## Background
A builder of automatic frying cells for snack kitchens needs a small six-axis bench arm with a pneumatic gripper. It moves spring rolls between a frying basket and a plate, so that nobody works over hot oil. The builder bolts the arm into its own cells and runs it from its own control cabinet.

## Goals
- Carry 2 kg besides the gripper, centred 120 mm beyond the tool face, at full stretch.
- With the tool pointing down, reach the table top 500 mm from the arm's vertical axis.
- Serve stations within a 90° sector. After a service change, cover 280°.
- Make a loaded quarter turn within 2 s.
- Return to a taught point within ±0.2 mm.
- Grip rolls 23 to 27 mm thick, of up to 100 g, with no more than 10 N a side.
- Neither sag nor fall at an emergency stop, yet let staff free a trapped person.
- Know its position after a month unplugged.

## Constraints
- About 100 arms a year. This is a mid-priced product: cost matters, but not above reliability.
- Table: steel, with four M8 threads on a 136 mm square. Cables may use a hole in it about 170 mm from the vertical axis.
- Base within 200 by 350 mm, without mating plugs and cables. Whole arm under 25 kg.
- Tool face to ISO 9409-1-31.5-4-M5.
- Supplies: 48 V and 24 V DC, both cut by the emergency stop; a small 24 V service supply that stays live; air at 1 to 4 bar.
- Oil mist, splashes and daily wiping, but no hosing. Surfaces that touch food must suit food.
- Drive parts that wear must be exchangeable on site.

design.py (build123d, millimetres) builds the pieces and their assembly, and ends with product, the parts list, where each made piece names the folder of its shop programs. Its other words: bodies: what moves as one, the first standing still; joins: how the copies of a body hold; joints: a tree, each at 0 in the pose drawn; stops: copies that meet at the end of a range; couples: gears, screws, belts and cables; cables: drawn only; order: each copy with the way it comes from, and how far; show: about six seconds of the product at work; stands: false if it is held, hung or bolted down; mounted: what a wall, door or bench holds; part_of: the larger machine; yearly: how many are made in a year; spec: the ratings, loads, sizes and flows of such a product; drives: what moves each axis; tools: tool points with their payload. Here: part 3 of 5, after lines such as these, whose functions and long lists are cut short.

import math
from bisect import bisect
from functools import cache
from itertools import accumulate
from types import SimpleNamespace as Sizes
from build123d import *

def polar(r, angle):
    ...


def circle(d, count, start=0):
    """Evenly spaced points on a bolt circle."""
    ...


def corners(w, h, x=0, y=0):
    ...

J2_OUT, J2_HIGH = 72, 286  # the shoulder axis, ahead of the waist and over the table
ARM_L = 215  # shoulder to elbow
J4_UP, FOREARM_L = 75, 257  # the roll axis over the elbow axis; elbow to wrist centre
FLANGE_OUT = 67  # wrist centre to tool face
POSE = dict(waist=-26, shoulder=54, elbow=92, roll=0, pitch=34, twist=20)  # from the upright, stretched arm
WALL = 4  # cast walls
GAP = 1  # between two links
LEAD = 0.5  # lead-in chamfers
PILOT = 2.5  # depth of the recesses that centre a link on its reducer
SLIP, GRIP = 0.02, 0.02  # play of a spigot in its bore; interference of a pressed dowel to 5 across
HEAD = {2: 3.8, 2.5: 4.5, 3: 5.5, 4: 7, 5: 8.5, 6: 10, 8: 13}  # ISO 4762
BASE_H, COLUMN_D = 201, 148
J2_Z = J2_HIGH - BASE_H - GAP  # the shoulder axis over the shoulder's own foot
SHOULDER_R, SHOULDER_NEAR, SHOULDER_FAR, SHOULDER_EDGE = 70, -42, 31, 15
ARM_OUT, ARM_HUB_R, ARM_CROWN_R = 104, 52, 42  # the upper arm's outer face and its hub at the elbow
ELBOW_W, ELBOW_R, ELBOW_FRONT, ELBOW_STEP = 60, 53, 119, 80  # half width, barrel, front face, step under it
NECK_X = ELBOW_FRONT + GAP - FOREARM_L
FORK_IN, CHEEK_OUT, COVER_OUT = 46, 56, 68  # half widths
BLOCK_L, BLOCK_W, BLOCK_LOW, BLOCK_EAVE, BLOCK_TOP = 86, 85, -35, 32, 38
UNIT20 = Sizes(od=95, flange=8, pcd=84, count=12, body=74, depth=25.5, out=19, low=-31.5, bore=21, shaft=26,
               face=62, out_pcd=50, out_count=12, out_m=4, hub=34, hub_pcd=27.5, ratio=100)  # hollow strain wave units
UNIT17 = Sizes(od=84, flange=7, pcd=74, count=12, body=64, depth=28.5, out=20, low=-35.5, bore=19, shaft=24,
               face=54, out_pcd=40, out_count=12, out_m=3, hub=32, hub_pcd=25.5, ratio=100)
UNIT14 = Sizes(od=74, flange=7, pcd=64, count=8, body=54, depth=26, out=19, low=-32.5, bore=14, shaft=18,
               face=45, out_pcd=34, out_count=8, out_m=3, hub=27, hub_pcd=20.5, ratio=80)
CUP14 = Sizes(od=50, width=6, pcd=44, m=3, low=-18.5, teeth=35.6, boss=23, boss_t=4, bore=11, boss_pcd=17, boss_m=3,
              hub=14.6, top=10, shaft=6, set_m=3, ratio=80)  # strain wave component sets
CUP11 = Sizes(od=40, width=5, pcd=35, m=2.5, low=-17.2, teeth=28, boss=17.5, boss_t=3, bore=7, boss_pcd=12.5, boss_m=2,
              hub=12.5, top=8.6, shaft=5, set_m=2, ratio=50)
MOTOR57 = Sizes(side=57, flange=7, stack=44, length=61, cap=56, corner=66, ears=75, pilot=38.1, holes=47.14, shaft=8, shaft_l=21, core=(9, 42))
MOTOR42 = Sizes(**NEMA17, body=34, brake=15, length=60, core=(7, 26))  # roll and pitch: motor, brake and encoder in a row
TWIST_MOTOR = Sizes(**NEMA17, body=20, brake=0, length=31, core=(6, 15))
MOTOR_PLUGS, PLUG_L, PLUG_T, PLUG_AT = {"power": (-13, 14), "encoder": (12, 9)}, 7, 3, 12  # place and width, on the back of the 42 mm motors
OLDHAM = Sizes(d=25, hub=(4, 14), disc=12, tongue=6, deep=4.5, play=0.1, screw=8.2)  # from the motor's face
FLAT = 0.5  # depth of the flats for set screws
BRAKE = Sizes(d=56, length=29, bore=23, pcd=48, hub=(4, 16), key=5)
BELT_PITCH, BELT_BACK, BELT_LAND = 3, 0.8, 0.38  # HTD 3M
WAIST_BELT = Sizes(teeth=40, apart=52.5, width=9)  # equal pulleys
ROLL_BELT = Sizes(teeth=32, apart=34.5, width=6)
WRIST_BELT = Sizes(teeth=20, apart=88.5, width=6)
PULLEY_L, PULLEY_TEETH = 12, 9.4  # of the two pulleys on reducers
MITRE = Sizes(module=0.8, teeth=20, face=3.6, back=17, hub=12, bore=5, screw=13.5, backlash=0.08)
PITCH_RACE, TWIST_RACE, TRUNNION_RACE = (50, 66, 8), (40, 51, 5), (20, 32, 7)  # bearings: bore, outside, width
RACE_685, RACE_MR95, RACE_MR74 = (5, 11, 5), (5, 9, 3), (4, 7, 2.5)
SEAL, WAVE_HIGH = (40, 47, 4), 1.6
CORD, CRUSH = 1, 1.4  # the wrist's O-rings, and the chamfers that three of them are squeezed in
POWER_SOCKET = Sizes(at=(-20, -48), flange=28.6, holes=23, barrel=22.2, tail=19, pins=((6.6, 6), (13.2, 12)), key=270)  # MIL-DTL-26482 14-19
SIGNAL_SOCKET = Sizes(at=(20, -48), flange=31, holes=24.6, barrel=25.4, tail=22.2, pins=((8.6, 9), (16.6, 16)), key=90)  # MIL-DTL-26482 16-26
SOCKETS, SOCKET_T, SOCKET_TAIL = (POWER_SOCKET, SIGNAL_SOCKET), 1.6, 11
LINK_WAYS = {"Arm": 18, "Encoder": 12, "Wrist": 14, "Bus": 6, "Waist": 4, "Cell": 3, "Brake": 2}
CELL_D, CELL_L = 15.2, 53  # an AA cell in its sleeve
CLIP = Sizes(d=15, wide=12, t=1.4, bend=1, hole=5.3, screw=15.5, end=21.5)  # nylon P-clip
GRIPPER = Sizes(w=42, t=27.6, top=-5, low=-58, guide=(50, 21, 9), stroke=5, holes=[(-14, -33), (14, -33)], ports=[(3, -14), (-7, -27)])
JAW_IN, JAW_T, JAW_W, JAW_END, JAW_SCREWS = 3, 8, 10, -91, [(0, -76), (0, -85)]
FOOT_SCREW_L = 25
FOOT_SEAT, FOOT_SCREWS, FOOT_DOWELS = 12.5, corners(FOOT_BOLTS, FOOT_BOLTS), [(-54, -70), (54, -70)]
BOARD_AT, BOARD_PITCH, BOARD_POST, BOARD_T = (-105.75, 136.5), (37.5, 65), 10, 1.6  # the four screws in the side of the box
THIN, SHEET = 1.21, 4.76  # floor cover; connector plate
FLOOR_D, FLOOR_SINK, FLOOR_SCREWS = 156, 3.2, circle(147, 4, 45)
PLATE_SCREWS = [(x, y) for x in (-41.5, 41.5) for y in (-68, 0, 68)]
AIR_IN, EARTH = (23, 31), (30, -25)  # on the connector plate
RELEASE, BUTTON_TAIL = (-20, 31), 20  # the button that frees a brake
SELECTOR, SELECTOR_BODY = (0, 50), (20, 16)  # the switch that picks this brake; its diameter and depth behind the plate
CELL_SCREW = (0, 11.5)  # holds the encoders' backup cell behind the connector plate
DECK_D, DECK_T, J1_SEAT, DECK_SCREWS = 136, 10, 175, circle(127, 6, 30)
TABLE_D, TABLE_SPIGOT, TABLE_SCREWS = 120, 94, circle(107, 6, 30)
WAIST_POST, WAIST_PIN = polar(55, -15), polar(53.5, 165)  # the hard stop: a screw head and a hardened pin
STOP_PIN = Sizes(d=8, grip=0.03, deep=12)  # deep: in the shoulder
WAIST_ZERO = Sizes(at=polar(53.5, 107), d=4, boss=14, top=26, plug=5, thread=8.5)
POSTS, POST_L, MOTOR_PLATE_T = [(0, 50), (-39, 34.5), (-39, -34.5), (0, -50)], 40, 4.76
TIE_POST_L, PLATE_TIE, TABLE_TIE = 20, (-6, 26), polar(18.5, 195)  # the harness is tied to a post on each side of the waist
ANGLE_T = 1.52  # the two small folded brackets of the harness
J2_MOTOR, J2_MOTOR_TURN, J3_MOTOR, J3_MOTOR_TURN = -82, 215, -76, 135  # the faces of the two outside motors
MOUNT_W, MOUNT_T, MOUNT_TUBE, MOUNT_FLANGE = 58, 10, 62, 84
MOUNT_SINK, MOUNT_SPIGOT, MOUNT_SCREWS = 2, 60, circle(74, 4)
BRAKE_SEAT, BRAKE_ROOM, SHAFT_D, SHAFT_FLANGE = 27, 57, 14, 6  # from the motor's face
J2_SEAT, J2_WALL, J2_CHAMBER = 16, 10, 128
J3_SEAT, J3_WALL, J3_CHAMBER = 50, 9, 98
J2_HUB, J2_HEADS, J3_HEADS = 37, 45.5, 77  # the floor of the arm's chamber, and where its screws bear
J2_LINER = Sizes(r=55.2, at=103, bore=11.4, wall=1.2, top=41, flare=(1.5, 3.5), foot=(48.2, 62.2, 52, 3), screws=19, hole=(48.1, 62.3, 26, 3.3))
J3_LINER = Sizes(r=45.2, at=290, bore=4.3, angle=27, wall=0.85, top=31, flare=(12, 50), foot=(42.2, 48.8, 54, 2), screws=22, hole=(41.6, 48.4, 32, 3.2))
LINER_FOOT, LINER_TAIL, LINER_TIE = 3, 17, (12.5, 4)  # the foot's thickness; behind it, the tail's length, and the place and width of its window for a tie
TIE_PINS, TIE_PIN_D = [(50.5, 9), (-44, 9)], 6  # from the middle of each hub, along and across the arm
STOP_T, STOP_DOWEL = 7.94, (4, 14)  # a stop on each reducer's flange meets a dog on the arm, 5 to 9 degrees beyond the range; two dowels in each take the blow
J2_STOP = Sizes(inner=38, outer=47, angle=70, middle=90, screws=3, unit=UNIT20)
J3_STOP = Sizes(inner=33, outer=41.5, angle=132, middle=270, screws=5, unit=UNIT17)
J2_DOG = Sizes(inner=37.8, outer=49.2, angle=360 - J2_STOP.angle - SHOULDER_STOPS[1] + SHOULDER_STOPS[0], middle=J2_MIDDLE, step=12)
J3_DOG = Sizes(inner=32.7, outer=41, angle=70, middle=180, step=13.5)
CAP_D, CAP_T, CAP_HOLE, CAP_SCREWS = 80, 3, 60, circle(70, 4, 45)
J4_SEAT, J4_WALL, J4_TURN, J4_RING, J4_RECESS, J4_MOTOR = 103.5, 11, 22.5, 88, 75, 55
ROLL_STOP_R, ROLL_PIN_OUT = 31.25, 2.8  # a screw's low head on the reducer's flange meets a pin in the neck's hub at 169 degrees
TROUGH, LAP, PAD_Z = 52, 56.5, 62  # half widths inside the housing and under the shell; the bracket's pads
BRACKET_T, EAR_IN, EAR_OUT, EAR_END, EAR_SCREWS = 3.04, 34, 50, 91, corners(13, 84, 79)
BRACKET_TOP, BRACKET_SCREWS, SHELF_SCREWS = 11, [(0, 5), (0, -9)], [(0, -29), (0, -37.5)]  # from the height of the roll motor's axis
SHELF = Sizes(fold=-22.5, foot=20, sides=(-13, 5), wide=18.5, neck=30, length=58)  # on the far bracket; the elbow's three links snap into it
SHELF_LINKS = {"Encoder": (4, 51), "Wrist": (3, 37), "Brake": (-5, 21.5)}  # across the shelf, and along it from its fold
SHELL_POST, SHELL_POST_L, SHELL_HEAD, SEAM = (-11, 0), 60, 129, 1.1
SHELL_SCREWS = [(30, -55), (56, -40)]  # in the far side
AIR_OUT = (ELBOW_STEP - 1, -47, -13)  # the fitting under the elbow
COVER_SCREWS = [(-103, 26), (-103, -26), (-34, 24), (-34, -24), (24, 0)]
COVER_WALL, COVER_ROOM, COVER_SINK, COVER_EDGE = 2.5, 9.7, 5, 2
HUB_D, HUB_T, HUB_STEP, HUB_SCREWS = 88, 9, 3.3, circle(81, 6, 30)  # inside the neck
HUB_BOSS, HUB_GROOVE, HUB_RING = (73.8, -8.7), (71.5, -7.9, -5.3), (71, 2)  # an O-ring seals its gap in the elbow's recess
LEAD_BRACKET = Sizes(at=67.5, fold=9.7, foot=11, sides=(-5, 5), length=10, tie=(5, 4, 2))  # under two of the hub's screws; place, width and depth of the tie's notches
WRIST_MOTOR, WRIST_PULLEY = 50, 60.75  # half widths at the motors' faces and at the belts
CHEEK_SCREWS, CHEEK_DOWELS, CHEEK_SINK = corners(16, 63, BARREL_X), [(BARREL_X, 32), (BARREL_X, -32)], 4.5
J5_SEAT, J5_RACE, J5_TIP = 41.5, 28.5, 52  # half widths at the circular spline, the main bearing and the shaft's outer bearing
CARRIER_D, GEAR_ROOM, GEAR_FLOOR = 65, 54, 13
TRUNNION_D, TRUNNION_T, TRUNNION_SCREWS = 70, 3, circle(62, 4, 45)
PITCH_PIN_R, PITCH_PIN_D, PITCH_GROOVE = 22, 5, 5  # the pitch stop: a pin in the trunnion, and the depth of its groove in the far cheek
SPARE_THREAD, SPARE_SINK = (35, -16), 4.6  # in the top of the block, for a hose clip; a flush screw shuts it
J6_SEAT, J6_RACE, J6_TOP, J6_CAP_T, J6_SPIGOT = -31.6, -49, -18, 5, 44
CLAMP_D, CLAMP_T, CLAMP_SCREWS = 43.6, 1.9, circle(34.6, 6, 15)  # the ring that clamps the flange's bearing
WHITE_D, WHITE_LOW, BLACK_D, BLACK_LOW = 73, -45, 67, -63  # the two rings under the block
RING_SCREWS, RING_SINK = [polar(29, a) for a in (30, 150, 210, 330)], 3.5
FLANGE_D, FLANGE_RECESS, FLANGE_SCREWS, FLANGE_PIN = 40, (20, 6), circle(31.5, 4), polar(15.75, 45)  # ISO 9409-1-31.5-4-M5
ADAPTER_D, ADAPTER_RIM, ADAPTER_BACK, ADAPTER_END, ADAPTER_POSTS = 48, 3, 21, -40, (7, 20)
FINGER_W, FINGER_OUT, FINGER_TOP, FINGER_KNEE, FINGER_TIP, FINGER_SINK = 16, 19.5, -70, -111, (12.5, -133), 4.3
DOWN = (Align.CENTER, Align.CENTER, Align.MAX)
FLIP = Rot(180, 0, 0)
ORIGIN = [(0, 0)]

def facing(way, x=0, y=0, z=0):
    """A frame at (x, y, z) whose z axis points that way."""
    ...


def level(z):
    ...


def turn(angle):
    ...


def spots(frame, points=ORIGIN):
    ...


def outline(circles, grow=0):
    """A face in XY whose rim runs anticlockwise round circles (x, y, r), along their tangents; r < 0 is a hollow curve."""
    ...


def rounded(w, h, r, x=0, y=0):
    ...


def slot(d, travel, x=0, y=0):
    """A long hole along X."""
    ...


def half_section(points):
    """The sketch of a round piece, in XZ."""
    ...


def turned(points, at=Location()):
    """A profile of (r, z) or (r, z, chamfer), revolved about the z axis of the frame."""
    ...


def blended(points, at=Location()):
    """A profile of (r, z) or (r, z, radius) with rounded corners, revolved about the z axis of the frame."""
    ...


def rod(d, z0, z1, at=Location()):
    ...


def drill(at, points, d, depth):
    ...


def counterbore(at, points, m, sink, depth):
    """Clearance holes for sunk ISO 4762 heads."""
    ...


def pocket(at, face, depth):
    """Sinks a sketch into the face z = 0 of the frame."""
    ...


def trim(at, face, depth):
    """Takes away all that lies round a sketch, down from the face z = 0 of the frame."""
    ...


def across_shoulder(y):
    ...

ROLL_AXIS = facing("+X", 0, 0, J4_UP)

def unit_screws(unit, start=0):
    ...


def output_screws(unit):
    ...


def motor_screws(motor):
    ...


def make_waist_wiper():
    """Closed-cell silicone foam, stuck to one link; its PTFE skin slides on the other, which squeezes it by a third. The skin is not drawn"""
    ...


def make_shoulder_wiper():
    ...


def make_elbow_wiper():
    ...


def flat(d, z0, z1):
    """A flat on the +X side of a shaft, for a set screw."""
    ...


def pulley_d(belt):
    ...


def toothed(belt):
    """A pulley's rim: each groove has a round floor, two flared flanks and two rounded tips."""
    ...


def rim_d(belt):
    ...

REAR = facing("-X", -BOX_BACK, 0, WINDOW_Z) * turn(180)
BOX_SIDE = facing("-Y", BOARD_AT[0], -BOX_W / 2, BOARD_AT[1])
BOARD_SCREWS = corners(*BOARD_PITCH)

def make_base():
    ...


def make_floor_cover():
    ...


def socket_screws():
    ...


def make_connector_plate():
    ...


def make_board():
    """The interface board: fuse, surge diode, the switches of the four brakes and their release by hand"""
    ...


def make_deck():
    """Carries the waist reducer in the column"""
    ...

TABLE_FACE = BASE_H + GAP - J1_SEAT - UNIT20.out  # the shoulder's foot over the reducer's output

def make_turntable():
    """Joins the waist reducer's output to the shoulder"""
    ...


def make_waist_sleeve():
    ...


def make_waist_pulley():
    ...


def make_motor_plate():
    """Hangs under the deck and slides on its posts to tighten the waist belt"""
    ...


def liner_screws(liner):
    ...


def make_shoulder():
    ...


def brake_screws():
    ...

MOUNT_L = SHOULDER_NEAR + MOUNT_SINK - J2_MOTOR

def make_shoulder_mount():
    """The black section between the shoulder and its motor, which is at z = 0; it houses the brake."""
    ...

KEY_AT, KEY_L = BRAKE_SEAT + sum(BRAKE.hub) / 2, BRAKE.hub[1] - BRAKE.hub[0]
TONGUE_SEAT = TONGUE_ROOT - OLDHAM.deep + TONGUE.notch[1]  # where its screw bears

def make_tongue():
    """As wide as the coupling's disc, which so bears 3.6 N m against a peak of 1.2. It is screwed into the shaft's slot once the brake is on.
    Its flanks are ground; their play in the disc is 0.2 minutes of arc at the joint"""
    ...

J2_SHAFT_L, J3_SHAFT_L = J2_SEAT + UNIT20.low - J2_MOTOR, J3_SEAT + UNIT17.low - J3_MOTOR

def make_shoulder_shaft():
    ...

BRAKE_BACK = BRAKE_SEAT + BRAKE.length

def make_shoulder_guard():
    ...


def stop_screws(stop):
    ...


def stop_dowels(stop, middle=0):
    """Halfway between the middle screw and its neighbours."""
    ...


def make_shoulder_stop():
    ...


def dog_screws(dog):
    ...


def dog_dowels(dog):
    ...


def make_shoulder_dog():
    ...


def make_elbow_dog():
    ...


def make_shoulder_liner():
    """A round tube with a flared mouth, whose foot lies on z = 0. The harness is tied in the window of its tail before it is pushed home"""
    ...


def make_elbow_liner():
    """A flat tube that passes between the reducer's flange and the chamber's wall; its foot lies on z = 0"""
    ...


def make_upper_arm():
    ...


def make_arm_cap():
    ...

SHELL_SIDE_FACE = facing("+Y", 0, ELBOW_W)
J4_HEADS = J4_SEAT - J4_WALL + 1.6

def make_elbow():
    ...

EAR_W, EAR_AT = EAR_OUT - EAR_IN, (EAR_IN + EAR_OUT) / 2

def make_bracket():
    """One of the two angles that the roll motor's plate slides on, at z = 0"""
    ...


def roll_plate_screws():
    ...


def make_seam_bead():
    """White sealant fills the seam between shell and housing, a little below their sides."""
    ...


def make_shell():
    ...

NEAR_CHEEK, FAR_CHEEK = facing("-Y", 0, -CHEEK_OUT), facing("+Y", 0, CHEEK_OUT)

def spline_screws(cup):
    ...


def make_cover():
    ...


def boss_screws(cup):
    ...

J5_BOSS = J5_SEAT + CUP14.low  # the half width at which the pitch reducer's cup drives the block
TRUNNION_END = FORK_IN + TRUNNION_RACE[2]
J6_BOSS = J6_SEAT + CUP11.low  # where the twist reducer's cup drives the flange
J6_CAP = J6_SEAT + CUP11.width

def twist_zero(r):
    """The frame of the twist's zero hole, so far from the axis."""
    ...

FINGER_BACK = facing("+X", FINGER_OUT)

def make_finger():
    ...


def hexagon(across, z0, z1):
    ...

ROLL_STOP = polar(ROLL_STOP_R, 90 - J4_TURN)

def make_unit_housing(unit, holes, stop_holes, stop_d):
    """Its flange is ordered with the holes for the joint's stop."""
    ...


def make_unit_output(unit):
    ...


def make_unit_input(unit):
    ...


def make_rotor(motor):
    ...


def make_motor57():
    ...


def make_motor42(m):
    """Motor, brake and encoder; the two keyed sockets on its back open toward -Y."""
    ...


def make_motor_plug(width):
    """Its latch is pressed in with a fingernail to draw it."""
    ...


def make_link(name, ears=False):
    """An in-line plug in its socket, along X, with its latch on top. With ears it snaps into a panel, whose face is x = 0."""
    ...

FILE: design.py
def make_cell():
    """Its sleeve also covers a fuse and a blocking diode; the lead leaves at +Z."""
    with BuildPart() as cell:
        add(blended([(0, -CELL_L / 2), (CELL_D / 2, -CELL_L / 2, 1), (CELL_D / 2, CELL_L / 2, 1.5), (0, CELL_L / 2)]))
    return cell.part


def make_cell_clip():
    """Its lower leg lies on z = 0, and what it holds runs along Y."""
    t, r, bend = CLIP.t, (CLIP.d + CLIP.t) / 2, CLIP.bend + CLIP.t / 2
    centre, upper = r + t / 2, 1.5 * t + 0.2
    fall = math.degrees(math.asin((centre - upper - bend) / (r + bend)))
    x = polar(r + bend, fall)[0]
    with BuildPart() as clip:
        with BuildLine(Plane.XZ) as path:
            Line((CLIP.end, t / 2), (0, t / 2))
            CenterArc((0, centre), r, -90, -270 - fall)
            CenterArc((x, upper + bend), bend, 180 - fall, 90 + fall)
            Line((x, upper), (CLIP.end, upper))
        with BuildSketch(Plane((CLIP.end, 0, t / 2), x_dir=(0, 1, 0), z_dir=(-1, 0, 0))):
            Rectangle(CLIP.wide, t)
        sweep(path=path.line)
        drill(level(3 * t), [(CLIP.screw, 0)], CLIP.hole, 3 * t)
        fillet(clip.edges().filter_by(Axis.Z).group_by(Axis.X)[-1], 0.4 * CLIP.wide)
    return clip.part


OLDHAM_SCREW = facing("+Y", OLDHAM.screw, 3.5, sum(OLDHAM.hub) / 2)


def make_oldham_hub():
    """A slit clamp, with its tongue along Y."""
    r, (low, high) = OLDHAM.d / 2, OLDHAM.hub
    with BuildPart() as hub:
        revolve(half_section([(0, low), (r, low, LEAD), (r, high + OLDHAM.deep, LEAD), (0, high + OLDHAM.deep)]), Axis.Z)
        trim(level(high + OLDHAM.deep), Face.make_rect(OLDHAM.tongue, 2 * OLDHAM.d), OLDHAM.deep)
        drill(level(high + OLDHAM.deep), ORIGIN, MOTOR57.shaft, high + OLDHAM.deep)
        pocket(level(high), Pos(r) * Face.make_rect(2 * r, 1), high)
        counterbore(OLDHAM_SCREW * level(r), ORIGIN, 3, r, r + 3.5)
        drill(OLDHAM_SCREW, ORIGIN, 3, 2 * r)
    return hub.part


def make_oldham_disc():
    """It slides on both tongues, and so lets the motor's shaft run up to 0.2 out of line with the reducer's."""
    r, low = OLDHAM.d / 2, OLDHAM.hub[1] + OLDHAM.play
    high, inner = low + OLDHAM.disc, MOTOR57.shaft / 2 + 0.5
    with BuildPart() as slider:
        revolve(half_section([(inner, low), (r, low, LEAD), (r, high, LEAD), (inner, high)]), Axis.Z)
        pocket(level(low) * FLIP, Face.make_rect(OLDHAM.tongue, 2 * OLDHAM.d), OLDHAM.deep)
        pocket(level(high), Face.make_rect(2 * OLDHAM.d, OLDHAM.tongue), OLDHAM.deep)
    return slider.part


def make_brake_body():
    r, inner, (low, _) = BRAKE.d / 2, BRAKE.bore / 2, BRAKE.hub
    with BuildPart() as body:
        revolve(half_section([(inner, 0), (r, 0, LEAD), (r, low), (r - 1, low), (r - 1, low + 8), (r, low + 8), (r, BRAKE.length, LEAD), (inner, BRAKE.length),
                              (inner, low + 5.1), (19.5, low + 5.1), (19.5, low - 0.1), (inner, low - 0.1)]), Axis.Z)
        drill(level(BRAKE.length), brake_screws(), 3.2, BRAKE.length)
    return body.part


def make_brake_rotor():
    low, high = BRAKE.hub
    with BuildPart() as rotor:
        revolve(half_section([(SHAFT_D / 2, low, 0.3), (19, low), (19, low + 5), (11, low + 5), (11, high), (SHAFT_D / 2, high, 0.3)]), Axis.Z)
        pocket(level(high), Pos(SHAFT_D / 2) * Face.make_rect(4.6, BRAKE.key + 0.03), high - low)
    return rotor.part


def make_key():
    with BuildPart() as key:
        extrude(slot(BRAKE.key, KEY_L - BRAKE.key), BRAKE.key, dir=(0, 0, 1))
    return key.part


def make_pulley(belt, shaft, flanged=True):
    """Each belt has one pulley with flanges; it is laid over that one first, and slides onto the other from the side."""
    r, rim, half = pulley_d(belt) / 2, rim_d(belt) / 2, belt.width / 2 + 0.5
    end = half + 0.75
    teeth = half if flanged else end
    with BuildPart() as pulley:
        revolve(half_section([(shaft / 2, -end, 0.3), (rim, -end), (rim, end), (shaft / 2, end, 0.3)]), Axis.Z)
        trim(level(teeth), toothed(belt), 2 * teeth)
        drill(facing("+X", r), ORIGIN, 3, r)
    return pulley.part


def make_belt(belt):
    """Round two equal pulleys, the first at the origin and the second on +X."""
    r, run = belt.teeth * BELT_PITCH / (2 * math.pi), belt.apart

    def at(s, h):  # s along the pitch line, clockwise from the top of the first pulley; h outside it
        lap, s = divmod(s, run + math.pi * r)
        x, y = polar(r + h, 90 - math.degrees(max(0, s - run) / r))
        x += min(s, run)
        return (run - x, -y) if lap % 2 else (x, y)

    edges = []
    for k in range(belt_teeth(belt)):
        s = (k + 0.5) * BELT_PITCH
        edges += [Edge.make_three_point_arc(at(s - 0.9, -BELT_LAND), at(s, -BELT_LAND - 1.15), at(s + 0.9, -BELT_LAND)),
                  Edge.make_line(at(s + 0.9, -BELT_LAND), at(s + BELT_PITCH - 0.9, -BELT_LAND))]
    with BuildPart() as loop:
        extrude(Face(slot(2 * (r + BELT_BACK), run, run / 2).outer_wire(), [Wire(edges)]), belt.width / 2, dir=(0, 0, 1), both=True)
    return loop.part


def belt_teeth(belt):
    return round(belt.teeth + 2 * belt.apart / BELT_PITCH)


def make_mitre_gear():
    """Its apex is the origin, and its hub points to +Z."""
    m, r = MITRE.module, MITRE.module * MITRE.teeth / 2
    cone, back = r * math.sqrt(2), math.radians(20)
    toe = 1 - MITRE.face / cone

    def flank(height, side):  # the involute on the back cone, so far over the pitch circle
        lean = math.acos(min(1, cone * math.cos(back) / (cone + height)))
        angle = (math.pi * m - 2 * MITRE.backlash) / (4 * cone) + math.tan(back) - back - math.tan(lean) + lean
        out = ((cone + height) * math.cos(angle) - cone) / math.sqrt(2)
        return Vector(r + out, side * (cone + height) * math.sin(angle), r - out)

    right, left = ([flank(h * m, side) for h in (-1.6, 0, 1)] for side in (1, -1))
    root = r - 1.25 * m / math.sqrt(2), r + 1.25 * m / math.sqrt(2)
    sections = []
    for size in (1, toe):
        a, b = [p * size for p in right], [p * size for p in left]
        sections.append(Wire([Edge.make_three_point_arc(*a), Edge.make_line(a[2], b[2]), Edge.make_three_point_arc(*b[::-1]), Edge.make_line(b[0], a[0])]))
    tooth, inner, hub = Solid.make_loft(sections, True), MITRE.bore / 2, MITRE.hub / 2
    with BuildPart() as gear:
        revolve(half_section([(inner, root[1] * toe - 0.1, 0.2), (root[0] * toe - 0.1, root[1] * toe - 0.1), (root[0] + 0.1, root[1] + 0.1), (hub, root[1] + 1.5),
                              (hub, MITRE.back - 0.3, 0.3), (inner + 0.6, MITRE.back - 0.3), (inner + 0.6, MITRE.back), (inner, MITRE.back, 0.2)]), Axis.Z)
        with PolarLocations(0, MITRE.teeth):
            add(tooth)
        drill(facing("+X", hub, 0, MITRE.screw), ORIGIN, 3, hub)
    return gear.part


def make_inner_ring(bearing):
    bore_r, outer, width = bearing[0] / 2, bearing[1] / 2, bearing[2]
    r, edge = bore_r + 0.32 * (outer - bore_r), min(0.3, 0.075 * (outer - bore_r))
    with BuildPart() as ring:
        revolve(half_section([(bore_r, 0, edge), (r, 0), (r, width), (bore_r, width, edge)]), Axis.Z)
    return ring.part


def make_outer_ring(bearing, flange=0):
    """With the balls and the shields."""
    bore_r, r, width = bearing[0] / 2, bearing[1] / 2, bearing[2]
    inner, lip, edge = bore_r + 0.32 * (r - bore_r) + 0.05, r - 0.32 * (r - bore_r), min(0.3, 0.075 * (r - bore_r))
    top = [(r, width - 1), (flange / 2, width - 1), (flange / 2, width)] if flange else [(r, width, edge)]
    with BuildPart() as ring:
        revolve(half_section([(inner, 0.3), (lip, 0.3), (lip, 0), (r, 0, edge), *top, (lip, width), (lip, width - 0.3), (inner, width - 0.3)]), Axis.Z)
    return ring.part


def make_seal():
    lip, r, width = SEAL[0] / 2, SEAL[1] / 2, SEAL[2]
    with BuildPart() as seal:
        revolve(half_section([(lip + 0.4, 0), (r, 0, 0.3), (r, width, 0.4), (r - 1, width), (r - 1, 1), (lip + 1.3, 1), (lip + 1.3, width - 0.5), (lip + 0.5, width - 0.5),
                              (lip, width - 1.3), (lip + 0.4, 1.5)]), Axis.Z)
    return seal.part


def make_o_ring(inside, cord=CORD):
    with BuildPart() as ring:
        Torus((inside + cord) / 2, cord / 2)
    return ring.part

def make_wave_washer():
    t, rise = 0.6, (WAVE_HIGH - 0.6) / 2
    with BuildPart() as washer:
        for wave in range(6):
            angles = [60 * wave + 10 * k for k in range(7)]
            rings = [turn(a) * Wire.make_polygon([(r, 0, z + rise * (1 + math.cos(math.radians(3 * a)))) for r, z in ((13.2, 0), (15.8, 0), (15.8, t), (13.2, t))]) for a in angles]
            add(Solid.make_loft(rings))
    return washer.part


def make_standoff(m, across, length, stud=0):
    """It stands on z = 0; a stud points down."""
    with BuildPart() as post:
        add(hexagon(across, 0, length))
        if stud:
            add(rod(m, -stud, 0))
        drill(level(length), ORIGIN, m, 10 if stud else length)
    return post.part


def make_socket(s):
    barrel, mouth = s.barrel / 2, s.barrel / 2 - 1.5
    with BuildPart() as socket:
        extrude(rounded(s.flange, s.flange, 2.5), SOCKET_T, dir=(0, 0, 1))
        revolve(half_section([(0, -SOCKET_TAIL), (s.tail / 2, -SOCKET_TAIL, LEAD), (s.tail / 2, 0), (barrel, 0), (barrel, 12.5, LEAD), (mouth, 12.5), (mouth, 4), (0, 4)]), Axis.Z)
        add([rod(1, 4, 10, at) for at in spots(Location(), [*ORIGIN, *(p for ring in s.pins for p in circle(*ring))])])
        add(turn(s.key) * Solid.make_box(1.5, 2, 8, Plane((mouth - 1.2, -1, 4))))  # the key
        drill(level(SOCKET_T), corners(s.holes, s.holes), 3.1, SOCKET_T)
    return socket.part


def make_release_button():
    """Its plunger lies below the rim, so that nothing presses it by chance."""
    with BuildPart() as button:
        revolve(half_section([(0, -BUTTON_TAIL), (4.5, -BUTTON_TAIL, LEAD), (4.5, -10), (6, -10, LEAD), (6, 0), (8.5, 0), (8.5, 5, 1), (5.5, 5), (5.5, 2), (5, 2), (5, 3.5, LEAD), (0, 3.5)]), Axis.Z)
    return button.part


def make_brake_selector():
    """Its bushing is screwed into the connector plate from behind, where z = 0, with thread-locking compound, so that the knob can't turn it loose."""
    r, deep = SELECTOR_BODY[0] / 2, SELECTOR_BODY[1]
    with BuildPart() as selector:
        revolve(half_section([(0, -deep), (r, -deep, LEAD), (r, 0), (5, 0), (5, 6, 0.3), (3, 6), (3, 16, 0.3), (0, 16)]), Axis.Z)
        flat(6, SHEET + 3.5, SHEET + 8.5)
    return selector.part


def make_selector_knob():
    """Its groove points to the joint's number on a label, which is stuck on to suit once the switch is tight, and is not drawn."""
    with BuildPart() as knob:
        revolve(half_section([(3, 0), (8, 0, 0.3), (8, 12, 1), (0, 12), (0, 10), (3, 10)]), Axis.Z)
        pocket(level(12), Pos(5) * Face.make_rect(8, 1), 0.6)
        drill(facing("+X", 8, 0, 4), ORIGIN, 3, 8)
    return knob.part


def make_air_inlet():
    with BuildPart() as union:
        revolve(half_section([(2, -21), (5, -21, LEAD), (5, -12), (7, -12, LEAD), (7, 0), (8, 0), (8, 26), (11.5, 26, 2), (11.5, 46, 4), (6, 46), (6, 52, LEAD), (4, 52), (4, 36), (2.5, 36), (2.5, 4), (1.25, 4), (1.25, -9), (2, -9)]), Axis.Z)
        add(hexagon(19, 0, 5) - rod(10, 0, 5))
    return union.part


def make_air_outlet():
    with BuildPart() as union:
        revolve(half_section([(2, -14), (3.4, -14), (3.4, -6), (4, -6, 0.4), (4, 0), (4.9, 0), (4.9, 13, LEAD), (3, 13), (3, 11), (3.5, 11), (3.5, 7.5), (2, 7.5), (2, 1), (1.6, 1), (1.6, -3), (2, -3)]), Axis.Z)
        add(hexagon(11, 0, 7) - rod(6, 0, 7))
    return union.part


def make_air_collar():
    with BuildPart() as collar:
        revolve(half_section([(2.05, -4), (2.7, -4), (3.4, -2.6), (3.4, -2), (2.98, -2), (2.98, 1), (4.2, 1), (4.2, 2.5), (5.5, 2.5), (5.5, 5, LEAD), (2.05, 5, LEAD)]), Axis.Z)
    return collar.part


def make_thin_nut():
    with BuildPart() as nut:
        add(hexagon(21, 0, 7))
        drill(level(7), ORIGIN, 14, 7)
    return nut.part


def make_ring_terminal():
    with BuildPart() as terminal:
        extrude(outline([(0, 0, 4.25), (9, 0, 2)]), 0.8, dir=(0, 0, 1))
        add(rod(4.9, 7.8, 18.3, facing("+X", 0, 0, 2.5)) - rod(3, 10, 18.3, facing("+X", 0, 0, 2.5)))
        drill(level(0.8), ORIGIN, 4.3, 0.8)
    return terminal.part


JAW_L, JAW_SLIDE, GUIDE_PINS = 17, GRIPPER.low - 3, corners(26, 15)


def make_gripper():
    w, t, high = GRIPPER.w, GRIPPER.t, GRIPPER.top - GRIPPER.low
    with BuildPart() as body:
        with BuildSketch(Plane.XY.offset(GRIPPER.low)):
            RectangleRounded(w, t, 1.5)
            with Locations(corners(14, t)):  # grooves for the jaw switches
                Rectangle(4, 8, mode=Mode.SUBTRACT)
        extrude(amount=high)
        drill(facing("-Y", 0, -t / 2), GRIPPER.holes, 4, t)
        drill(facing("-Y", 0, -t / 2), [(x, GRIPPER.low + 7) for x in (-13, 13)], 3.4, 3)  # the pins of the two levers
        drill(facing("+X", w / 2), GRIPPER.ports, 5, 5.5)
        drill(level(GRIPPER.low) * FLIP, GUIDE_PINS, 3, 5)
        for side in (0, 180):  # where the levers swing
            pocket(turn(side) * facing("+X", w / 2, 0, GRIPPER.low), rounded(8, 30, 2), 5)
    return body.part


def make_gripper_guide():
    length, wide, high = GRIPPER.guide
    with BuildPart() as guide:
        with Locations(level(GRIPPER.low)):
            Box(length, wide, high, align=DOWN)
        chamfer(guide.edges().filter_by(Axis.Z), 0.8)
        add([rod(3, 0, 4, at) for at in spots(level(GRIPPER.low), GUIDE_PINS)])
        for way in (1, -1):
            with Locations((way * (JAW_IN + JAW_L / 2), 0, JAW_SLIDE + 0.05)):
                Box(JAW_L + GRIPPER.stroke, JAW_W + 0.1, high, align=DOWN, mode=Mode.SUBTRACT)
                Box(JAW_L + GRIPPER.stroke, JAW_W + 3.1, 3.1, align=DOWN, mode=Mode.SUBTRACT)
    return guide.part


def make_jaw():
    with BuildPart() as jaw:
        with Locations((JAW_IN + JAW_L / 2, 0, JAW_SLIDE)):
            Box(JAW_L, JAW_W + 3, 3, align=DOWN)
            Box(JAW_L, JAW_W, JAW_SLIDE - FINGER_TOP, align=DOWN)
        with Locations((JAW_IN + JAW_T / 2, 0, JAW_SLIDE)):
            Box(JAW_T, JAW_W, JAW_SLIDE - JAW_END, align=DOWN)
        drill(facing("+X", JAW_IN + JAW_T), JAW_SCREWS, 4, JAW_T)
    return jaw.part


def make_flow_control():
    """The needle's knob points to +Z and the tube to +X."""
    side = facing("+X", 0, 0, 10)
    with BuildPart() as valve:
        revolve(half_section([(0, -4), (2.5, -4, 0.4), (2.5, 0), (4, 0), (4, 4), (4.8, 4, 0.4), (4.8, 16, 0.4), (1.5, 16), (1.5, 23), (3.2, 23, 0.4), (3.2, 28, 0.6), (0, 28)]), Axis.Z)
        add([hexagon(8.4, 0, 3.5), hexagon(7, 16, 19), turned([(0, 0), (3.5, 0), (3.5, 6), (4.5, 7), (4.5, 17), (3.2, 17), (3.2, 18), (4.6, 18), (4.6, 19.5), (0, 19.5)], side)])
        add([rod(4, 7, 19.5, side), rod(2, 0, 7, side), rod(2, -4, 11)], mode=Mode.SUBTRACT)
    return valve.part


@cache
def make_fastener(standard, m, length):
    """A screw with its origin where the head bears, or a dowel pin from z = 0 up."""
    r, tip = m / 2, 0.12 * m
    head = {"ISO4762": [(r, 0), (HEAD[m] / 2, 0), (HEAD[m] / 2, m, m / 10), (0, m)],
            "ISO7380": [(r, 0), (0.95 * m, 0), (0.95 * m, 0.1 * m), (0.8 * m, 0.3 * m), (0.4 * m, 0.55 * m), (0, 0.55 * m)],
            "DIN7984": [(r, 0), (HEAD[m] / 2, 0), (HEAD[m] / 2, 0.7 * m, m / 20), (0, 0.7 * m)],
            "ISO10642": [(r, -0.62 * m), (1.12 * m, 0), (0, 0)], "ISO4026": [(r, 0), (0, 0)]}
    with BuildPart() as fastener:
        if standard == "ISO2338":
            revolve(half_section([(0, 0), (r, 0, tip / 2), (r, length, tip / 2), (0, length)]), Axis.Z)
        else:
            revolve(half_section([(0, -length), (r, -length, tip), *head[standard]]), Axis.Z)
            top = head[standard][-1][1]
            add(hexagon({"ISO4762": 0.8, "ISO4026": 0.5}.get(standard, 0.65) * m, top - 0.4 * m, top), mode=Mode.SUBTRACT)
    return fastener.part


BASE = level(FOOT_SCREW_L - FOOT_SEAT)  # the top of the table; the tips of the four screws in it are the lowest points
SHOULDER = BASE * turn(POSE["waist"]) * level(BASE_H + GAP)
ARM = SHOULDER * Pos(J2_OUT, 0, J2_Z) * Rot(0, POSE["shoulder"] - 90, 0)
ELBOW = ARM * Pos(ARM_L, 0, 0) * Rot(0, POSE["elbow"], 0)
FOREARM = ELBOW * Pos(FOREARM_L, 0, J4_UP) * Rot(POSE["roll"], 0, 0)
WRIST = FOREARM * Rot(0, POSE["pitch"] - 90, 0)
TOOL = WRIST * level(-FLANGE_OUT) * turn(POSE["twist"])

# Each reducer's seat, on the link that holds its housing and on the link that its output turns
J1, J1_OUT = BASE * level(J1_SEAT), BASE * turn(POSE["waist"]) * level(J1_SEAT)
J2, J2_ARM = SHOULDER * across_shoulder(J2_SEAT), ARM * facing("+Y", 0, J2_SEAT)
J3, J3_ARM = ELBOW * facing("+Y", 0, J3_SEAT), ARM * facing("+Y", ARM_L, J3_SEAT)
J4, J4_OUT = ELBOW * ROLL_AXIS * level(J4_SEAT), FOREARM * facing("+X", J4_SEAT - FOREARM_L)
J5, J5_OUT = FOREARM * facing("-Y", 0, -J5_SEAT), WRIST * facing("-Y", 0, -J5_SEAT)
J6, J6_OUT = WRIST * level(J6_SEAT), TOOL * level(J6_SEAT + FLANGE_OUT)

# The belts, from the reducer's pulley to the motor's, and the faces of the motors
BELT_AT = PULLEY_TEETH / 2 - PULLEY_L  # from a reducer's input end
B1, B4 = J1 * level(UNIT20.low + BELT_AT) * turn(180), J4 * level(UNIT14.low + BELT_AT) * turn(90)
B5, B6 = FOREARM * facing("-Y", 0, -WRIST_PULLEY) * turn(180), FOREARM * facing("+Y", 0, WRIST_PULLEY) * turn(180)
PLATE_Z = J1_SEAT - DECK_T - POST_L - MOTOR_PLATE_T
M1 = BASE * Pos(-WAIST_BELT.apart, 0, PLATE_Z) * turn(-90)
M2 = SHOULDER * across_shoulder(J2_MOTOR) * turn(J2_MOTOR_TURN)
M3 = ELBOW * facing("+Y", 0, J3_MOTOR) * turn(J3_MOTOR_TURN)
M4 = ELBOW * facing("+X", J4_MOTOR, 0, J4_UP + ROLL_BELT.apart)
M5, M6 = FOREARM * facing("-Y", -WRIST_BELT.apart, -WRIST_MOTOR) * turn(-90), FOREARM * facing("+Y", -WRIST_BELT.apart, WRIST_MOTOR) * turn(-90)


def pulleys(at, belt):
    """The two pulleys of a belt, turned so that their grooves take its teeth."""
    return at * turn(180 / belt.teeth), at * Pos(belt.apart) * turn(-((BELT_PITCH / 2 - belt.apart) % BELT_PITCH) * 360 / (belt.teeth * BELT_PITCH))


def along(frame, other):
    """The frame, slid along its z axis to the level of the other."""
    return frame * level((frame.inverse() * other).position.Z)


(P1, R1), (P4, R4), (P5, R5), (P6, R6) = pulleys(B1, WAIST_BELT), pulleys(B4, ROLL_BELT), pulleys(B5, WRIST_BELT), pulleys(B6, WRIST_BELT)
IN1, IN2, IN3, IN4 = along(P1, J1), along(M2, J2), along(M3, J3), along(P4, J4)
IN5, CROSS = along(P5, FOREARM), along(P6, FOREARM)
IN6 = WRIST * turn(270 + 180 / WRIST_BELT.teeth - POSE["pitch"] + 180 / MITRE.teeth)  # a gap of the second mitre gear meets a tooth of the first
BOARD = BASE * BOX_SIDE * level(-WALL - BOARD_POST) * Rot(0, 180, 0)
PLATE = BASE * REAR * level(SHEET)
SIDES = [FOREARM * NEAR_CHEEK, FOREARM * FAR_CHEEK]
CAPS = [ARM * facing("+Y", x, ARM_OUT) for x in (0, ARM_L)]
JAWS = [TOOL, TOOL * turn(180)]
J2_ARC, J3_ARC = J2 * level(UNIT20.flange) * turn(J2_STOP.middle), J3 * level(UNIT17.flange) * turn(J3_STOP.middle)
J2_FLOOR, J3_FLOOR = ARM * facing("+Y", 0, J2_HUB) * FLIP, J3_ARM * level(UNIT17.out) * FLIP  # of the arm's two chambers
DOGS = [J2_FLOOR * turn(J2_DOG.middle), J3_FLOOR * turn(J3_DOG.middle)]
J2_TUBE, J3_TUBE = J2 * turn(J2_LINER.at), J3 * turn(J3_LINER.at)  # the two liners
TIE_SEATS = [floor * Pos(*pin) * FLIP for floor, pin in zip((J2_FLOOR, J3_FLOOR), TIE_PINS)]
BRACKETS = [M4 * Pos(side * EAR_AT, 0, BRACKET_T) for side in (1, -1)]
NECK_HUB, CLAMP = J4_OUT * level(UNIT14.out), TOOL * level(J6_RACE + FLANGE_OUT)
SMALL_MOTORS = [(M4, MOTOR42), (M5, MOTOR42), (M6, TWIST_MOTOR)]
PLUGS = {name: [at * Pos(x, PLUG_AT, -motor.length - 0.3) for at, motor in SMALL_MOTORS] for name, (x, _) in MOTOR_PLUGS.items()}
LINK_SHELF = BRACKETS[0] * Rot(0, 180, 0) * Pos(0, SHELF.fold)
SHELF_SEATS = [LINK_SHELF * Pos(x, y - SHELF.fold, ANGLE_T) for x, y in SHELF_SCREWS]
BASE_TIE, WAIST_TIE, ELBOW_TIE = BASE * Pos(*PLATE_TIE, PLATE_Z) * FLIP, SHOULDER * Pos(*TABLE_TIE, PILOT), SHELF_SEATS[1]
HUB_TOP = NECK_HUB * level(HUB_T - PILOT)
FOREARM_TIE = HUB_TOP * turn(LEAD_BRACKET.at + 90) * Pos(0, -LEAD_BRACKET.fold)
CELL_CLIP = BASE * REAR * Pos(*CELL_SCREW) * turn(90) * FLIP * Pos(-CLIP.screw)
CELL = CELL_CLIP * facing("+Y", 0, 0, CLIP.t + CLIP.d / 2)
# The in-line connectors, each with the cabinet's side at -X: behind the connector plate, behind the shoulder's mount, and on the shelf in the elbow
ARM_LINK, WAIST_LINK, ENCODER_LINK = BASE * Pos(-102, 20, 36), BASE * Pos(-111, 8, 58) * Rot(0, -24, -14), BASE * Pos(-102, -20, 32)
WAIST_BUS_LINK, CELL_LINK = BASE * Pos(-111, -8, 58) * Rot(0, -24, 14), BASE * Pos(-122, -38, 58) * Rot(0, -90, 0)
SHOULDER_LINK = SHOULDER * Pos(31, -19, 48.8) * turn(-16) * Rot(0, 6, 0)
WRIST_ENCODER_LINK, WRIST_LINK, BRAKE_LINK = (LINK_SHELF * facing("+Y", x, 2 * ANGLE_T, y + 2 * ANGLE_T) * Plane((0, 0, 0), (0, 0, 1), (0, -1, 0)).location for x, y in SHELF_LINKS.values())
# Each O-ring of the wrist: its bore, and the face whose chamfer it lies in
O_RINGS = {"pitch": (CUP14.od, FOREARM * facing("-Y", 0, -FORK_IN)), "trunnion": (GEAR_ROOM, WRIST * facing("+Y", 0, BLOCK_W / 2)),
           "carrier": (J6_SPIGOT, WRIST * level(BLOCK_LOW) * FLIP), "housing": (TWIST_RACE[1], WRIST * level(WHITE_LOW))}
VALVES = [TOOL * facing("+X", GRIPPER.w / 2, *port) * turn(way) for port, way in zip(GRIPPER.ports, (25, -10))]
RACES = {"pitch": (PITCH_RACE, WRIST * facing("-Y", 0, -J5_RACE)), "trunnion": (TRUNNION_RACE, WRIST * facing("+Y", 0, FORK_IN)),
         "twist": (TWIST_RACE, WRIST * level(J6_RACE) * FLIP), "pitch tip": (RACE_MR95, FOREARM * facing("-Y", 0, -J5_TIP)),
         "pitch pilot": (RACE_685, WRIST * facing("+Y", 0, -J5_BOSS)), "twist top": (RACE_MR95, WRIST * level(J6_TOP) * FLIP),
         "twist pilot": (RACE_MR74, WRIST * level(J6_BOSS) * FLIP), "cross inner": (RACE_685, WRIST * facing("-Y", 0, MITRE.back + RACE_685[2])),
         "cross outer": (RACE_685, WRIST * facing("+Y", 0, TRUNNION_END + 1 - RACE_685[2]))}


# ---------------------------------------------------------------- Screws and pins: job, part, body, places
def radial(frame, shaft, length, z=0):
    """A set screw whose tip bears on the flat of a shaft."""
    return [frame * facing("+X", shaft / 2 - FLAT + length, 0, z)]


def free_screws(stop):
    """The places round a reducer's flange that its stop leaves free."""
    step = 360 / stop.unit.count
    return [polar(stop.unit.pcd / 2, (k + (stop.screws + 1) / 2) * step) for k in range(stop.unit.count - stop.screws)]


# Black cap screws are class 12.9. On the flexsplines they hold 24 N m (pitch, 3.1 kN each) and 9 N m (twist, 1.6 kN each) by friction, against 14.8 and 4.8 from the motors.
# Every screw on a moving link goes in with thread-locking compound, and covers and caps with flange sealant, neither of which is drawn
FASTENERS = {
    "foot": ("Screw M8x25", "base", spots(BASE * level(FOOT_SEAT), FOOT_SCREWS)),
    "floor cover": ("Button screw M3x6", "base", spots(BASE * level(FLOOR_SINK - THIN) * FLIP, FLOOR_SCREWS)),
    "connector plate": ("Button screw M3x10", "base", spots(PLATE, PLATE_SCREWS)),
    "sockets": ("Button screw M3x6", "base", spots(PLATE * level(SOCKET_T), socket_screws())),  # low enough for the plugs' coupling rings
    "cell": ("Button screw M5x8", "base", [CELL_CLIP * Pos(CLIP.screw, 0, 2 * CLIP.t + 0.2)]),
    "selector knob": ("Set screw M3x4", "base", radial(PLATE * Pos(*SELECTOR), 6, 4, 6)),
    "earth": ("Screw M4x6", "base", spots(PLATE * level(0.8), [EARTH])),
    "board": ("Screw M3x5", "base", spots(BOARD * level(BOARD_T), BOARD_SCREWS)),
    "board posts": ("Sunk screw M3x10", "base", spots(BASE * BOX_SIDE, BOARD_SCREWS)),
    "deck": ("Screw M4x16", "base", spots(J1, DECK_SCREWS)),
    "waist stop": ("Screw M8x10", "base", spots(J1, [WAIST_POST])),
    "waist unit": ("Screw M3x16", "base", spots(J1 * level(UNIT20.flange), unit_screws(UNIT20))),
    "motor plate": ("Screw M4x12", "base", spots(BASE * level(PLATE_Z) * FLIP, POSTS)),
    "waist motor": ("Screw M4x12", "base", spots(M1 * level(-MOTOR57.flange) * FLIP, motor_screws(MOTOR57))),
    "waist pulley": ("Screw M3x16", "waist input", spots(IN1 * level(UNIT20.low - PULLEY_L) * FLIP, circle(UNIT20.hub_pcd, 6))),
    "waist motor pulley": ("Set screw M3x4", "waist motor", radial(R1, MOTOR57.shaft, 4)),
    "turntable": ("Screw M4x16", "shoulder", spots(SHOULDER * level(PILOT), output_screws(UNIT20))),
    "waist pin": ("Dowel 8x35", "shoulder", spots(SHOULDER * level(STOP_PIN.deep) * FLIP, [(WAIST_PIN[0], -WAIST_PIN[1])])),
    "shoulder": ("Screw M5x16", "shoulder", spots(SHOULDER * level(PILOT - TABLE_FACE) * FLIP, TABLE_SCREWS)),
    "waist zero": ("Set screw M5x6", "shoulder", spots(SHOULDER * level(WAIST_ZERO.top - 1), [WAIST_ZERO.at])),
    "shoulder unit": ("Screw M3x16", "shoulder", spots(J2_ARC, free_screws(J2_STOP))),
    "shoulder stop": ("Screw M3x25", "shoulder", spots(J2_ARC * level(STOP_T), stop_screws(J2_STOP))),
    "shoulder stop pins": ("Dowel 4x14", "shoulder", spots(J2_ARC * level(STOP_T) * FLIP, stop_dowels(J2_STOP))),
    "shoulder liner": ("Screw M3x10", "shoulder", spots(J2_TUBE * level(LINER_FOOT), liner_screws(J2_LINER))),
    "shoulder brake": ("Screw M3x35", "shoulder", spots(M2 * level(BRAKE_BACK), brake_screws())),
    "shoulder mount": ("Screw M4x16", "shoulder", spots(M2 * level(MOUNT_L - MOUNT_T + 4.3) * FLIP, MOUNT_SCREWS)),
    "shoulder motor": ("Screw M4x16", "shoulder", spots(M2 * level(-MOTOR57.flange) * FLIP, motor_screws(MOTOR57))),
    "shoulder shaft": ("Button screw M3x10", "shoulder input", spots(M2 * level(J2_SHAFT_L - SHAFT_FLANGE) * FLIP, circle(UNIT20.hub_pcd, 6))),
    "shoulder tongue": ("Screw M3x12", "shoulder input", [M2 * level(TONGUE_SEAT) * FLIP]),
    "shoulder coupling": ("Screw M3x10", "shoulder input", [M2 * OLDHAM_SCREW]),
    "dogs": ("Sunk screw M3x16", "upper arm", [at for place, dog in zip(DOGS, (J2_DOG, J3_DOG)) for at in spots(place * level(STOP_T), dog_screws(dog))]),
    "shoulder dog pins": ("Dowel 4x14", "upper arm", spots(DOGS[0] * level(STOP_T) * FLIP, dog_dowels(J2_DOG))),
    "elbow dog pins": ("Dowel 4x14", "upper arm", spots(DOGS[1] * level(STOP_T) * FLIP, dog_dowels(J3_DOG))),
    "shoulder tie pin": ("Dowel 6x60", "upper arm", TIE_SEATS[:1]),
    "elbow tie pin": ("Dowel 6x24", "upper arm", TIE_SEATS[1:]),
    "arm": ("Screw M4x16", "upper arm", spots(ARM * facing("+Y", 0, J2_HEADS), output_screws(UNIT20))),
    "elbow": ("Screw M3x12", "upper arm", spots(ARM * facing("+Y", ARM_L, J3_HEADS), output_screws(UNIT17))),
    "caps": ("Sunk screw M3x8", "upper arm", [at for cap in CAPS for at in spots(cap * level(CAP_T), CAP_SCREWS)]),
    "elbow unit": ("Screw M3x16", "elbow", spots(J3_ARC, free_screws(J3_STOP))),
    "elbow stop": ("Screw M3x20", "elbow", spots(J3_ARC * level(STOP_T), stop_screws(J3_STOP))),
    "elbow stop pins": ("Dowel 4x14", "elbow", spots(J3_ARC * level(STOP_T) * FLIP, stop_dowels(J3_STOP))),
    "elbow liner": ("Screw M3x10", "elbow", spots(J3_TUBE * level(LINER_FOOT), liner_screws(J3_LINER))),
    "elbow brake": ("Screw M3x35", "elbow", spots(M3 * level(BRAKE_BACK), brake_screws())),
    "elbow motor": ("Screw M4x25", "elbow", spots(M3 * level(-MOTOR57.flange) * FLIP, motor_screws(MOTOR57))),
    "elbow shaft": ("Button screw M3x10", "elbow input", spots(M3 * level(J3_SHAFT_L - SHAFT_FLANGE) * FLIP, circle(UNIT17.hub_pcd, 6))),
    "elbow tongue": ("Screw M3x12", "elbow input", [M3 * level(TONGUE_SEAT) * FLIP]),
    "elbow coupling": ("Screw M3x10", "elbow input", [M3 * OLDHAM_SCREW]),
    "roll motor": ("Button screw M3x6", "elbow", spots(M4 * level(BRACKET_T), motor_screws(MOTOR42))),
    "bracket": ("Screw M3x10", "elbow", spots(ELBOW * level(PAD_Z + BRACKET_T), EAR_SCREWS)),
    "roll plate": ("Screw M4x6", "elbow", spots(M4 * turn(180) * FLIP, roll_plate_screws())),
    "shelf": ("Screw M4x6", "elbow", SHELF_SEATS[:1]),
    "roll stop": ("Low screw M4x6", "elbow", spots(J4 * turn(J4_TURN) * level(UNIT14.flange), [ROLL_STOP])),
    "roll unit": ("Screw M3x16", "elbow", spots(ELBOW * ROLL_AXIS * level(J4_HEADS) * FLIP, unit_screws(UNIT14, J4_TURN))),
    "shell top": ("Screw M3x12", "elbow", spots(ELBOW * level(SHELL_HEAD), [SHELL_POST])),
    "shell side": ("Sunk screw M3x8", "elbow", spots(ELBOW * SHELL_SIDE_FACE, SHELL_SCREWS)),
    "roll pulley": ("Screw M3x16", "roll input", spots(IN4 * level(UNIT14.low - PULLEY_L) * FLIP, circle(UNIT14.hub_pcd, 6))),
    "roll motor pulley": ("Set screw M3x4", "roll motor", radial(R4, MOTOR42.shaft, 4)),
    "neck hub": ("Screw M3x12", "forearm", spots(HUB_TOP, output_screws(UNIT14)[3:] + output_screws(UNIT14)[:1])),
    "lead bracket": ("Screw M3x12", "forearm", spots(HUB_TOP * level(ANGLE_T), output_screws(UNIT14)[1:3])),
    "roll pin": ("Dowel 5x16", "forearm", spots(NECK_HUB * level(HUB_BOSS[1] - ROLL_PIN_OUT), [polar(ROLL_STOP_R, 270)])),
    "neck": ("Screw M3x12", "forearm", spots(FOREARM * facing("-X", NECK_X + HUB_STEP), HUB_SCREWS)),
    "cheek pins": ("Dowel 3x10", "forearm", spots(FOREARM * facing("+Y", 0, FORK_IN - 6), CHEEK_DOWELS)),
    "far cheek": ("Screw M3x12", "forearm", spots(SIDES[1] * level(-CHEEK_SINK), CHEEK_SCREWS)),
    "pitch motor": ("Screw M3x10", "forearm", spots(along(M5, SIDES[0]), motor_screws(MOTOR42))),
    "twist motor": ("Screw M3x10", "forearm", spots(along(M6, SIDES[1]), motor_screws(MOTOR42))),
    "pitch spline": ("Screw M3x16", "forearm", spots(SIDES[0] * level(-CHEEK_SINK), spline_screws(CUP14))),
    "near cover": ("Screw M3x12", "forearm", spots(SIDES[0] * level(COVER_OUT - CHEEK_OUT - COVER_SINK), COVER_SCREWS)),
    "far cover": ("Screw M3x12", "forearm", spots(SIDES[1] * level(COVER_OUT - CHEEK_OUT - COVER_SINK), COVER_SCREWS)),
    "pitch generator": ("Set screw M3x4", "pitch input", radial(IN5, CUP14.shaft, 4, J5_SEAT + CUP14.top - 2)),
    "pitch pulley": ("Set screw M3x4", "pitch input", radial(P5, RACE_685[0], 4)),
    "pitch motor pulley": ("Set screw M3x4", "pitch motor", radial(R5, MOTOR42.shaft, 4)),
    "pitch cup": ("Screw M3x10", "wrist", spots(J5_OUT * level(CUP14.low + CUP14.boss_t), boss_screws(CUP14))),
    "trunnion": ("Sunk screw M3x10", "wrist", spots(WRIST * facing("+Y", 0, BLOCK_W / 2 + TRUNNION_T), TRUNNION_SCREWS)),
    "pitch pin": ("Dowel 5x10", "wrist", [WRIST * facing("+Y", 0, FORK_IN + PITCH_GROOVE - 10.5, PITCH_PIN_R)]),
    "spare thread": ("Set screw M5x6", "wrist", spots(WRIST * level(BLOCK_TOP - SPARE_SINK), [SPARE_THREAD])),
    "twist spline": ("Screw M2.5x16", "wrist", spots(WRIST * level(J6_CAP + J6_CAP_T), spline_screws(CUP11))),
    "rings": ("Screw M3x30", "wrist", spots(WRIST * level(BLACK_LOW + RING_SINK) * FLIP, RING_SCREWS)),
    "twist zero": ("Set screw M3x4", "wrist", [WRIST * twist_zero(BLACK_D / 2 - 0.1)]),
    "cross pulley": ("Set screw M3x4", "cross shaft", radial(P6, RACE_685[0], 4)),
    "first mitre": ("Set screw M3x4", "cross shaft", radial(CROSS, MITRE.bore, 4, MITRE.screw)),
    "twist motor pulley": ("Set screw M3x4", "twist motor", radial(R6, MOTOR42.shaft, 4)),
    "second mitre": ("Set screw M3x4", "twist input", radial(IN6, MITRE.bore, 4, -MITRE.screw)),
    "twist generator": ("Set screw M2x4", "twist input", radial(IN6, CUP11.shaft, 4, J6_SEAT + CUP11.top - 2)),
    "twist cup": ("Screw M2x6", "flange", spots(J6_OUT * level(CUP11.low + CUP11.boss_t), boss_screws(CUP11))),
    "clamp ring": ("Screw M2x6", "flange", spots(CLAMP * level(CLAMP_T), CLAMP_SCREWS)),
    "tool pin": ("Dowel 5x10", "flange", spots(TOOL * level(GRIPPER.top), [FLANGE_PIN])),
    "adapter": ("Sunk screw M5x12", "flange", spots(TOOL * level(GRIPPER.top) * FLIP, FLANGE_SCREWS)),
    "gripper": ("Screw M4x16", "flange", spots(TOOL * facing("-Y", 0, ADAPTER_BACK) * Rot(0, 180, 0), GRIPPER.holes)),
    "front finger": ("Screw M4x12", "front jaw", spots(JAWS[0] * FINGER_BACK * level(-FINGER_SINK), JAW_SCREWS)),
    "rear finger": ("Screw M4x12", "rear jaw", spots(JAWS[1] * FINGER_BACK * level(-FINGER_SINK), JAW_SCREWS)),
}
STANDARDS = {"Screw": "ISO4762", "Button screw": "ISO7380", "Sunk screw": "ISO10642", "Low screw": "DIN7984", "Set screw": "ISO4026", "Dowel": "ISO2338"}


def standard(part):
    """The standard and the size of a fastener, from its name."""
    kind, size = part.rsplit(" ", 1)
    return STANDARDS[kind], size


def fastener(part):
    name, size = standard(part)
    return make_fastener(name, *map(float, size.lstrip("M").split("x")))


def places(part):
    return [at for name, _, spots_of_job in FASTENERS.values() if name == part for at in spots_of_job]


def copies(job):
    """The names of the copies that do a job."""
    part, jobs = FASTENERS[job][0], list(FASTENERS)
    before = sum(len(FASTENERS[other][2]) for other in jobs[:jobs.index(job)] if FASTENERS[other][0] == part)
    return [f"{part}-{before + k + 1}" for k in range(len(FASTENERS[job][2]))]


if __name__ == "__main__":
    housing20, output20, input20 = make_unit_housing(UNIT20, 3.5, stop_dowels(J2_STOP, J2_STOP.middle), STOP_DOWEL[0] + SLIP), make_unit_output(UNIT20), make_unit_input(UNIT20)
    motor57, rotor57, motor42, rotor42 = make_motor57(), make_rotor(MOTOR57), make_motor42(MOTOR42), make_rotor(MOTOR42)
    brake_body, brake_rotor, key, mitre_gear = make_brake_body(), make_brake_rotor(), make_key(), make_mitre_gear()
    wrist_pulley, plain_pulley, wrist_belt = make_pulley(WRIST_BELT, MOTOR42.shaft), make_pulley(WRIST_BELT, MOTOR42.shaft, False), make_belt(WRIST_BELT)

    plate_post, tie_post, board_post = make_standoff(4, 7, POST_L, 6), make_standoff(4, 7, TIE_POST_L, 6), make_standoff(3, 5.5, BOARD_POST)
    oldham_hub, oldham_disc, tongue, bracket = make_oldham_hub(), make_oldham_disc(), make_tongue(), make_bracket()
    plug = {name: make_motor_plug(width) for name, (_, width) in MOTOR_PLUGS.items()}
    link = {name: make_link(name, ears=name in SHELF_LINKS) for name in LINK_WAYS}
    o_ring = {name: at * level(-0.4 * CORD) * make_o_ring(inside) for name, (inside, at) in O_RINGS.items()}
    arm_cap, cover, jaw, finger, flow_control = make_arm_cap(), make_cover(), make_jaw(), make_finger(), make_flow_control()
    inner = {race: make_inner_ring(race) for race, _ in RACES.values()}
    outer = {race: make_outer_ring(race) for race, _ in RACES.values()}
    flanged = make_outer_ring(RACE_685, 12.5)
    seat = {name: at for name, (_, at) in RACES.items()}

    assembly = Compound(children=[
        BASE * make_base(),  # Base-1
        BASE * level(FLOOR_SINK) * FLIP * make_floor_cover(),  # Floor cover-1
        BASE * REAR * make_connector_plate(),  # Connector plate-1
        PLATE * Pos(*POWER_SOCKET.at) * make_socket(POWER_SOCKET),  # Socket-1
        PLATE * Pos(*SIGNAL_SOCKET.at) * make_socket(SIGNAL_SOCKET),  # Signal socket-1
        PLATE * Pos(*RELEASE) * make_release_button(),  # Release button-1
        BASE * REAR * Pos(*SELECTOR) * make_brake_selector(),  # Brake selector-1
        BASE * REAR * Pos(*SELECTOR, SHEET + 2) * make_selector_knob(),  # Selector knob-1
        PLATE * Pos(*AIR_IN) * make_air_inlet(),  # Air inlet-1
        BASE * REAR * Pos(*AIR_IN) * FLIP * make_thin_nut(),  # Inlet nut-1
        PLATE * Pos(*EARTH) * turn(20) * make_ring_terminal(),  # Earth terminal-1
        BOARD * make_board(),  # Board-1
        *[at * board_post for at in spots(BOARD * level(-BOARD_POST), BOARD_SCREWS)],  # Board post
        ARM_LINK * link["Arm"],  # Arm link-1
        WAIST_LINK * link["Waist"],  # Waist link-1
        WAIST_BUS_LINK * link["Bus"],  # Bus link-1
        *[at * link["Encoder"] for at in (ENCODER_LINK, WRIST_ENCODER_LINK)],  # Encoder link
        CELL_LINK * link["Cell"],  # Cell link-1
        CELL * make_cell(),  # Backup cell-1
        CELL_CLIP * make_cell_clip(),  # Cell clip-1
        J1 * make_deck(),  # Deck-1
        J1_OUT * level(UNIT20.out) * make_turntable(),  # Turntable-1
        J1_OUT * level(UNIT20.out) * make_waist_sleeve(),  # Waist sleeve-1
        IN1 * level(UNIT20.low) * make_waist_pulley(),  # Waist pulley-1
        *[at * plate_post for at in spots(J1 * level(-DECK_T) * FLIP, POSTS) + [BASE_TIE]],  # Plate post
        *[at * tie_post for at in (WAIST_TIE, ELBOW_TIE)],  # Tie post
        BASE * level(BASE_H) * make_waist_wiper(),  # Waist wiper-1
        BASE * level(PLATE_Z) * make_motor_plate(),  # Motor plate-1
        R1 * make_pulley(WAIST_BELT, MOTOR57.shaft),  # Waist motor pulley-1
        B1 * make_belt(WAIST_BELT),  # Waist belt-1
        *[at * housing20 for at in (J1, J2)],  # Reducer 20 housing
        *[at * output20 for at in (J1_OUT, J2_ARM)],  # Reducer 20 output
        *[at * input20 for at in (IN1, IN2)],  # Reducer 20 input
        *[at * motor57 for at in (M1, M2, M3)],  # Motor 57
        *[at * rotor57 for at in (along(R1, M1), M2, M3)],  # Rotor 57
        *[at * level(BRAKE_SEAT) * brake_body for at in (M2, M3)],  # Brake body
        *[at * level(BRAKE_SEAT) * brake_rotor for at in (M2, M3)],  # Brake rotor
        *[at * facing("+X", SHAFT_D / 2 - 3, 0, KEY_AT + 1) * turn(90) * key for at in (M2, M3)],  # Key
        *[at * oldham_hub for at in (M2, M3)],  # Coupling hub
        *[at * oldham_disc for at in (M2, M3)],  # Coupling disc
        *[at * tongue for at in (M2, M3)],  # Coupling tongue

        SHOULDER * make_shoulder(),  # Shoulder-1
        M2 * make_shoulder_mount(),  # Shoulder mount-1
        M2 * make_shoulder_shaft(),  # Shoulder shaft-1
        M2 * level(BRAKE_BACK) * make_shoulder_guard(),  # Shoulder guard-1
        J2_ARC * make_shoulder_stop(),  # Shoulder stop-1
        ARM * make_upper_arm(),  # Upper arm-1
        DOGS[0] * make_shoulder_dog(),  # Shoulder dog-1
        DOGS[1] * make_elbow_dog(),  # Elbow dog-1
        J2_TUBE * make_shoulder_liner(),  # Shoulder liner-1
        J3_TUBE * make_elbow_liner(),  # Elbow liner-1
        *[at * arm_cap for at in CAPS],  # Arm cap
        ARM * facing("-Y", 0, SHOULDER_FAR + GAP) * make_shoulder_wiper(),  # Shoulder wiper-1
        ARM * facing("-Y", ARM_L, ELBOW_W + GAP) * make_elbow_wiper(),  # Elbow wiper-1

        ELBOW * make_elbow(),  # Elbow housing-1
        ELBOW * make_shell(),  # Elbow shell-1
        ELBOW * make_seam_bead(),  # Seam bead-1
        ELBOW * Pos(*SHELL_POST, PAD_Z) * make_standoff(3, 5.5, SHELL_POST_L, 6),  # Shell post-1
        ELBOW * facing("+X", *AIR_OUT) * make_air_outlet(),  # Air outlet-1
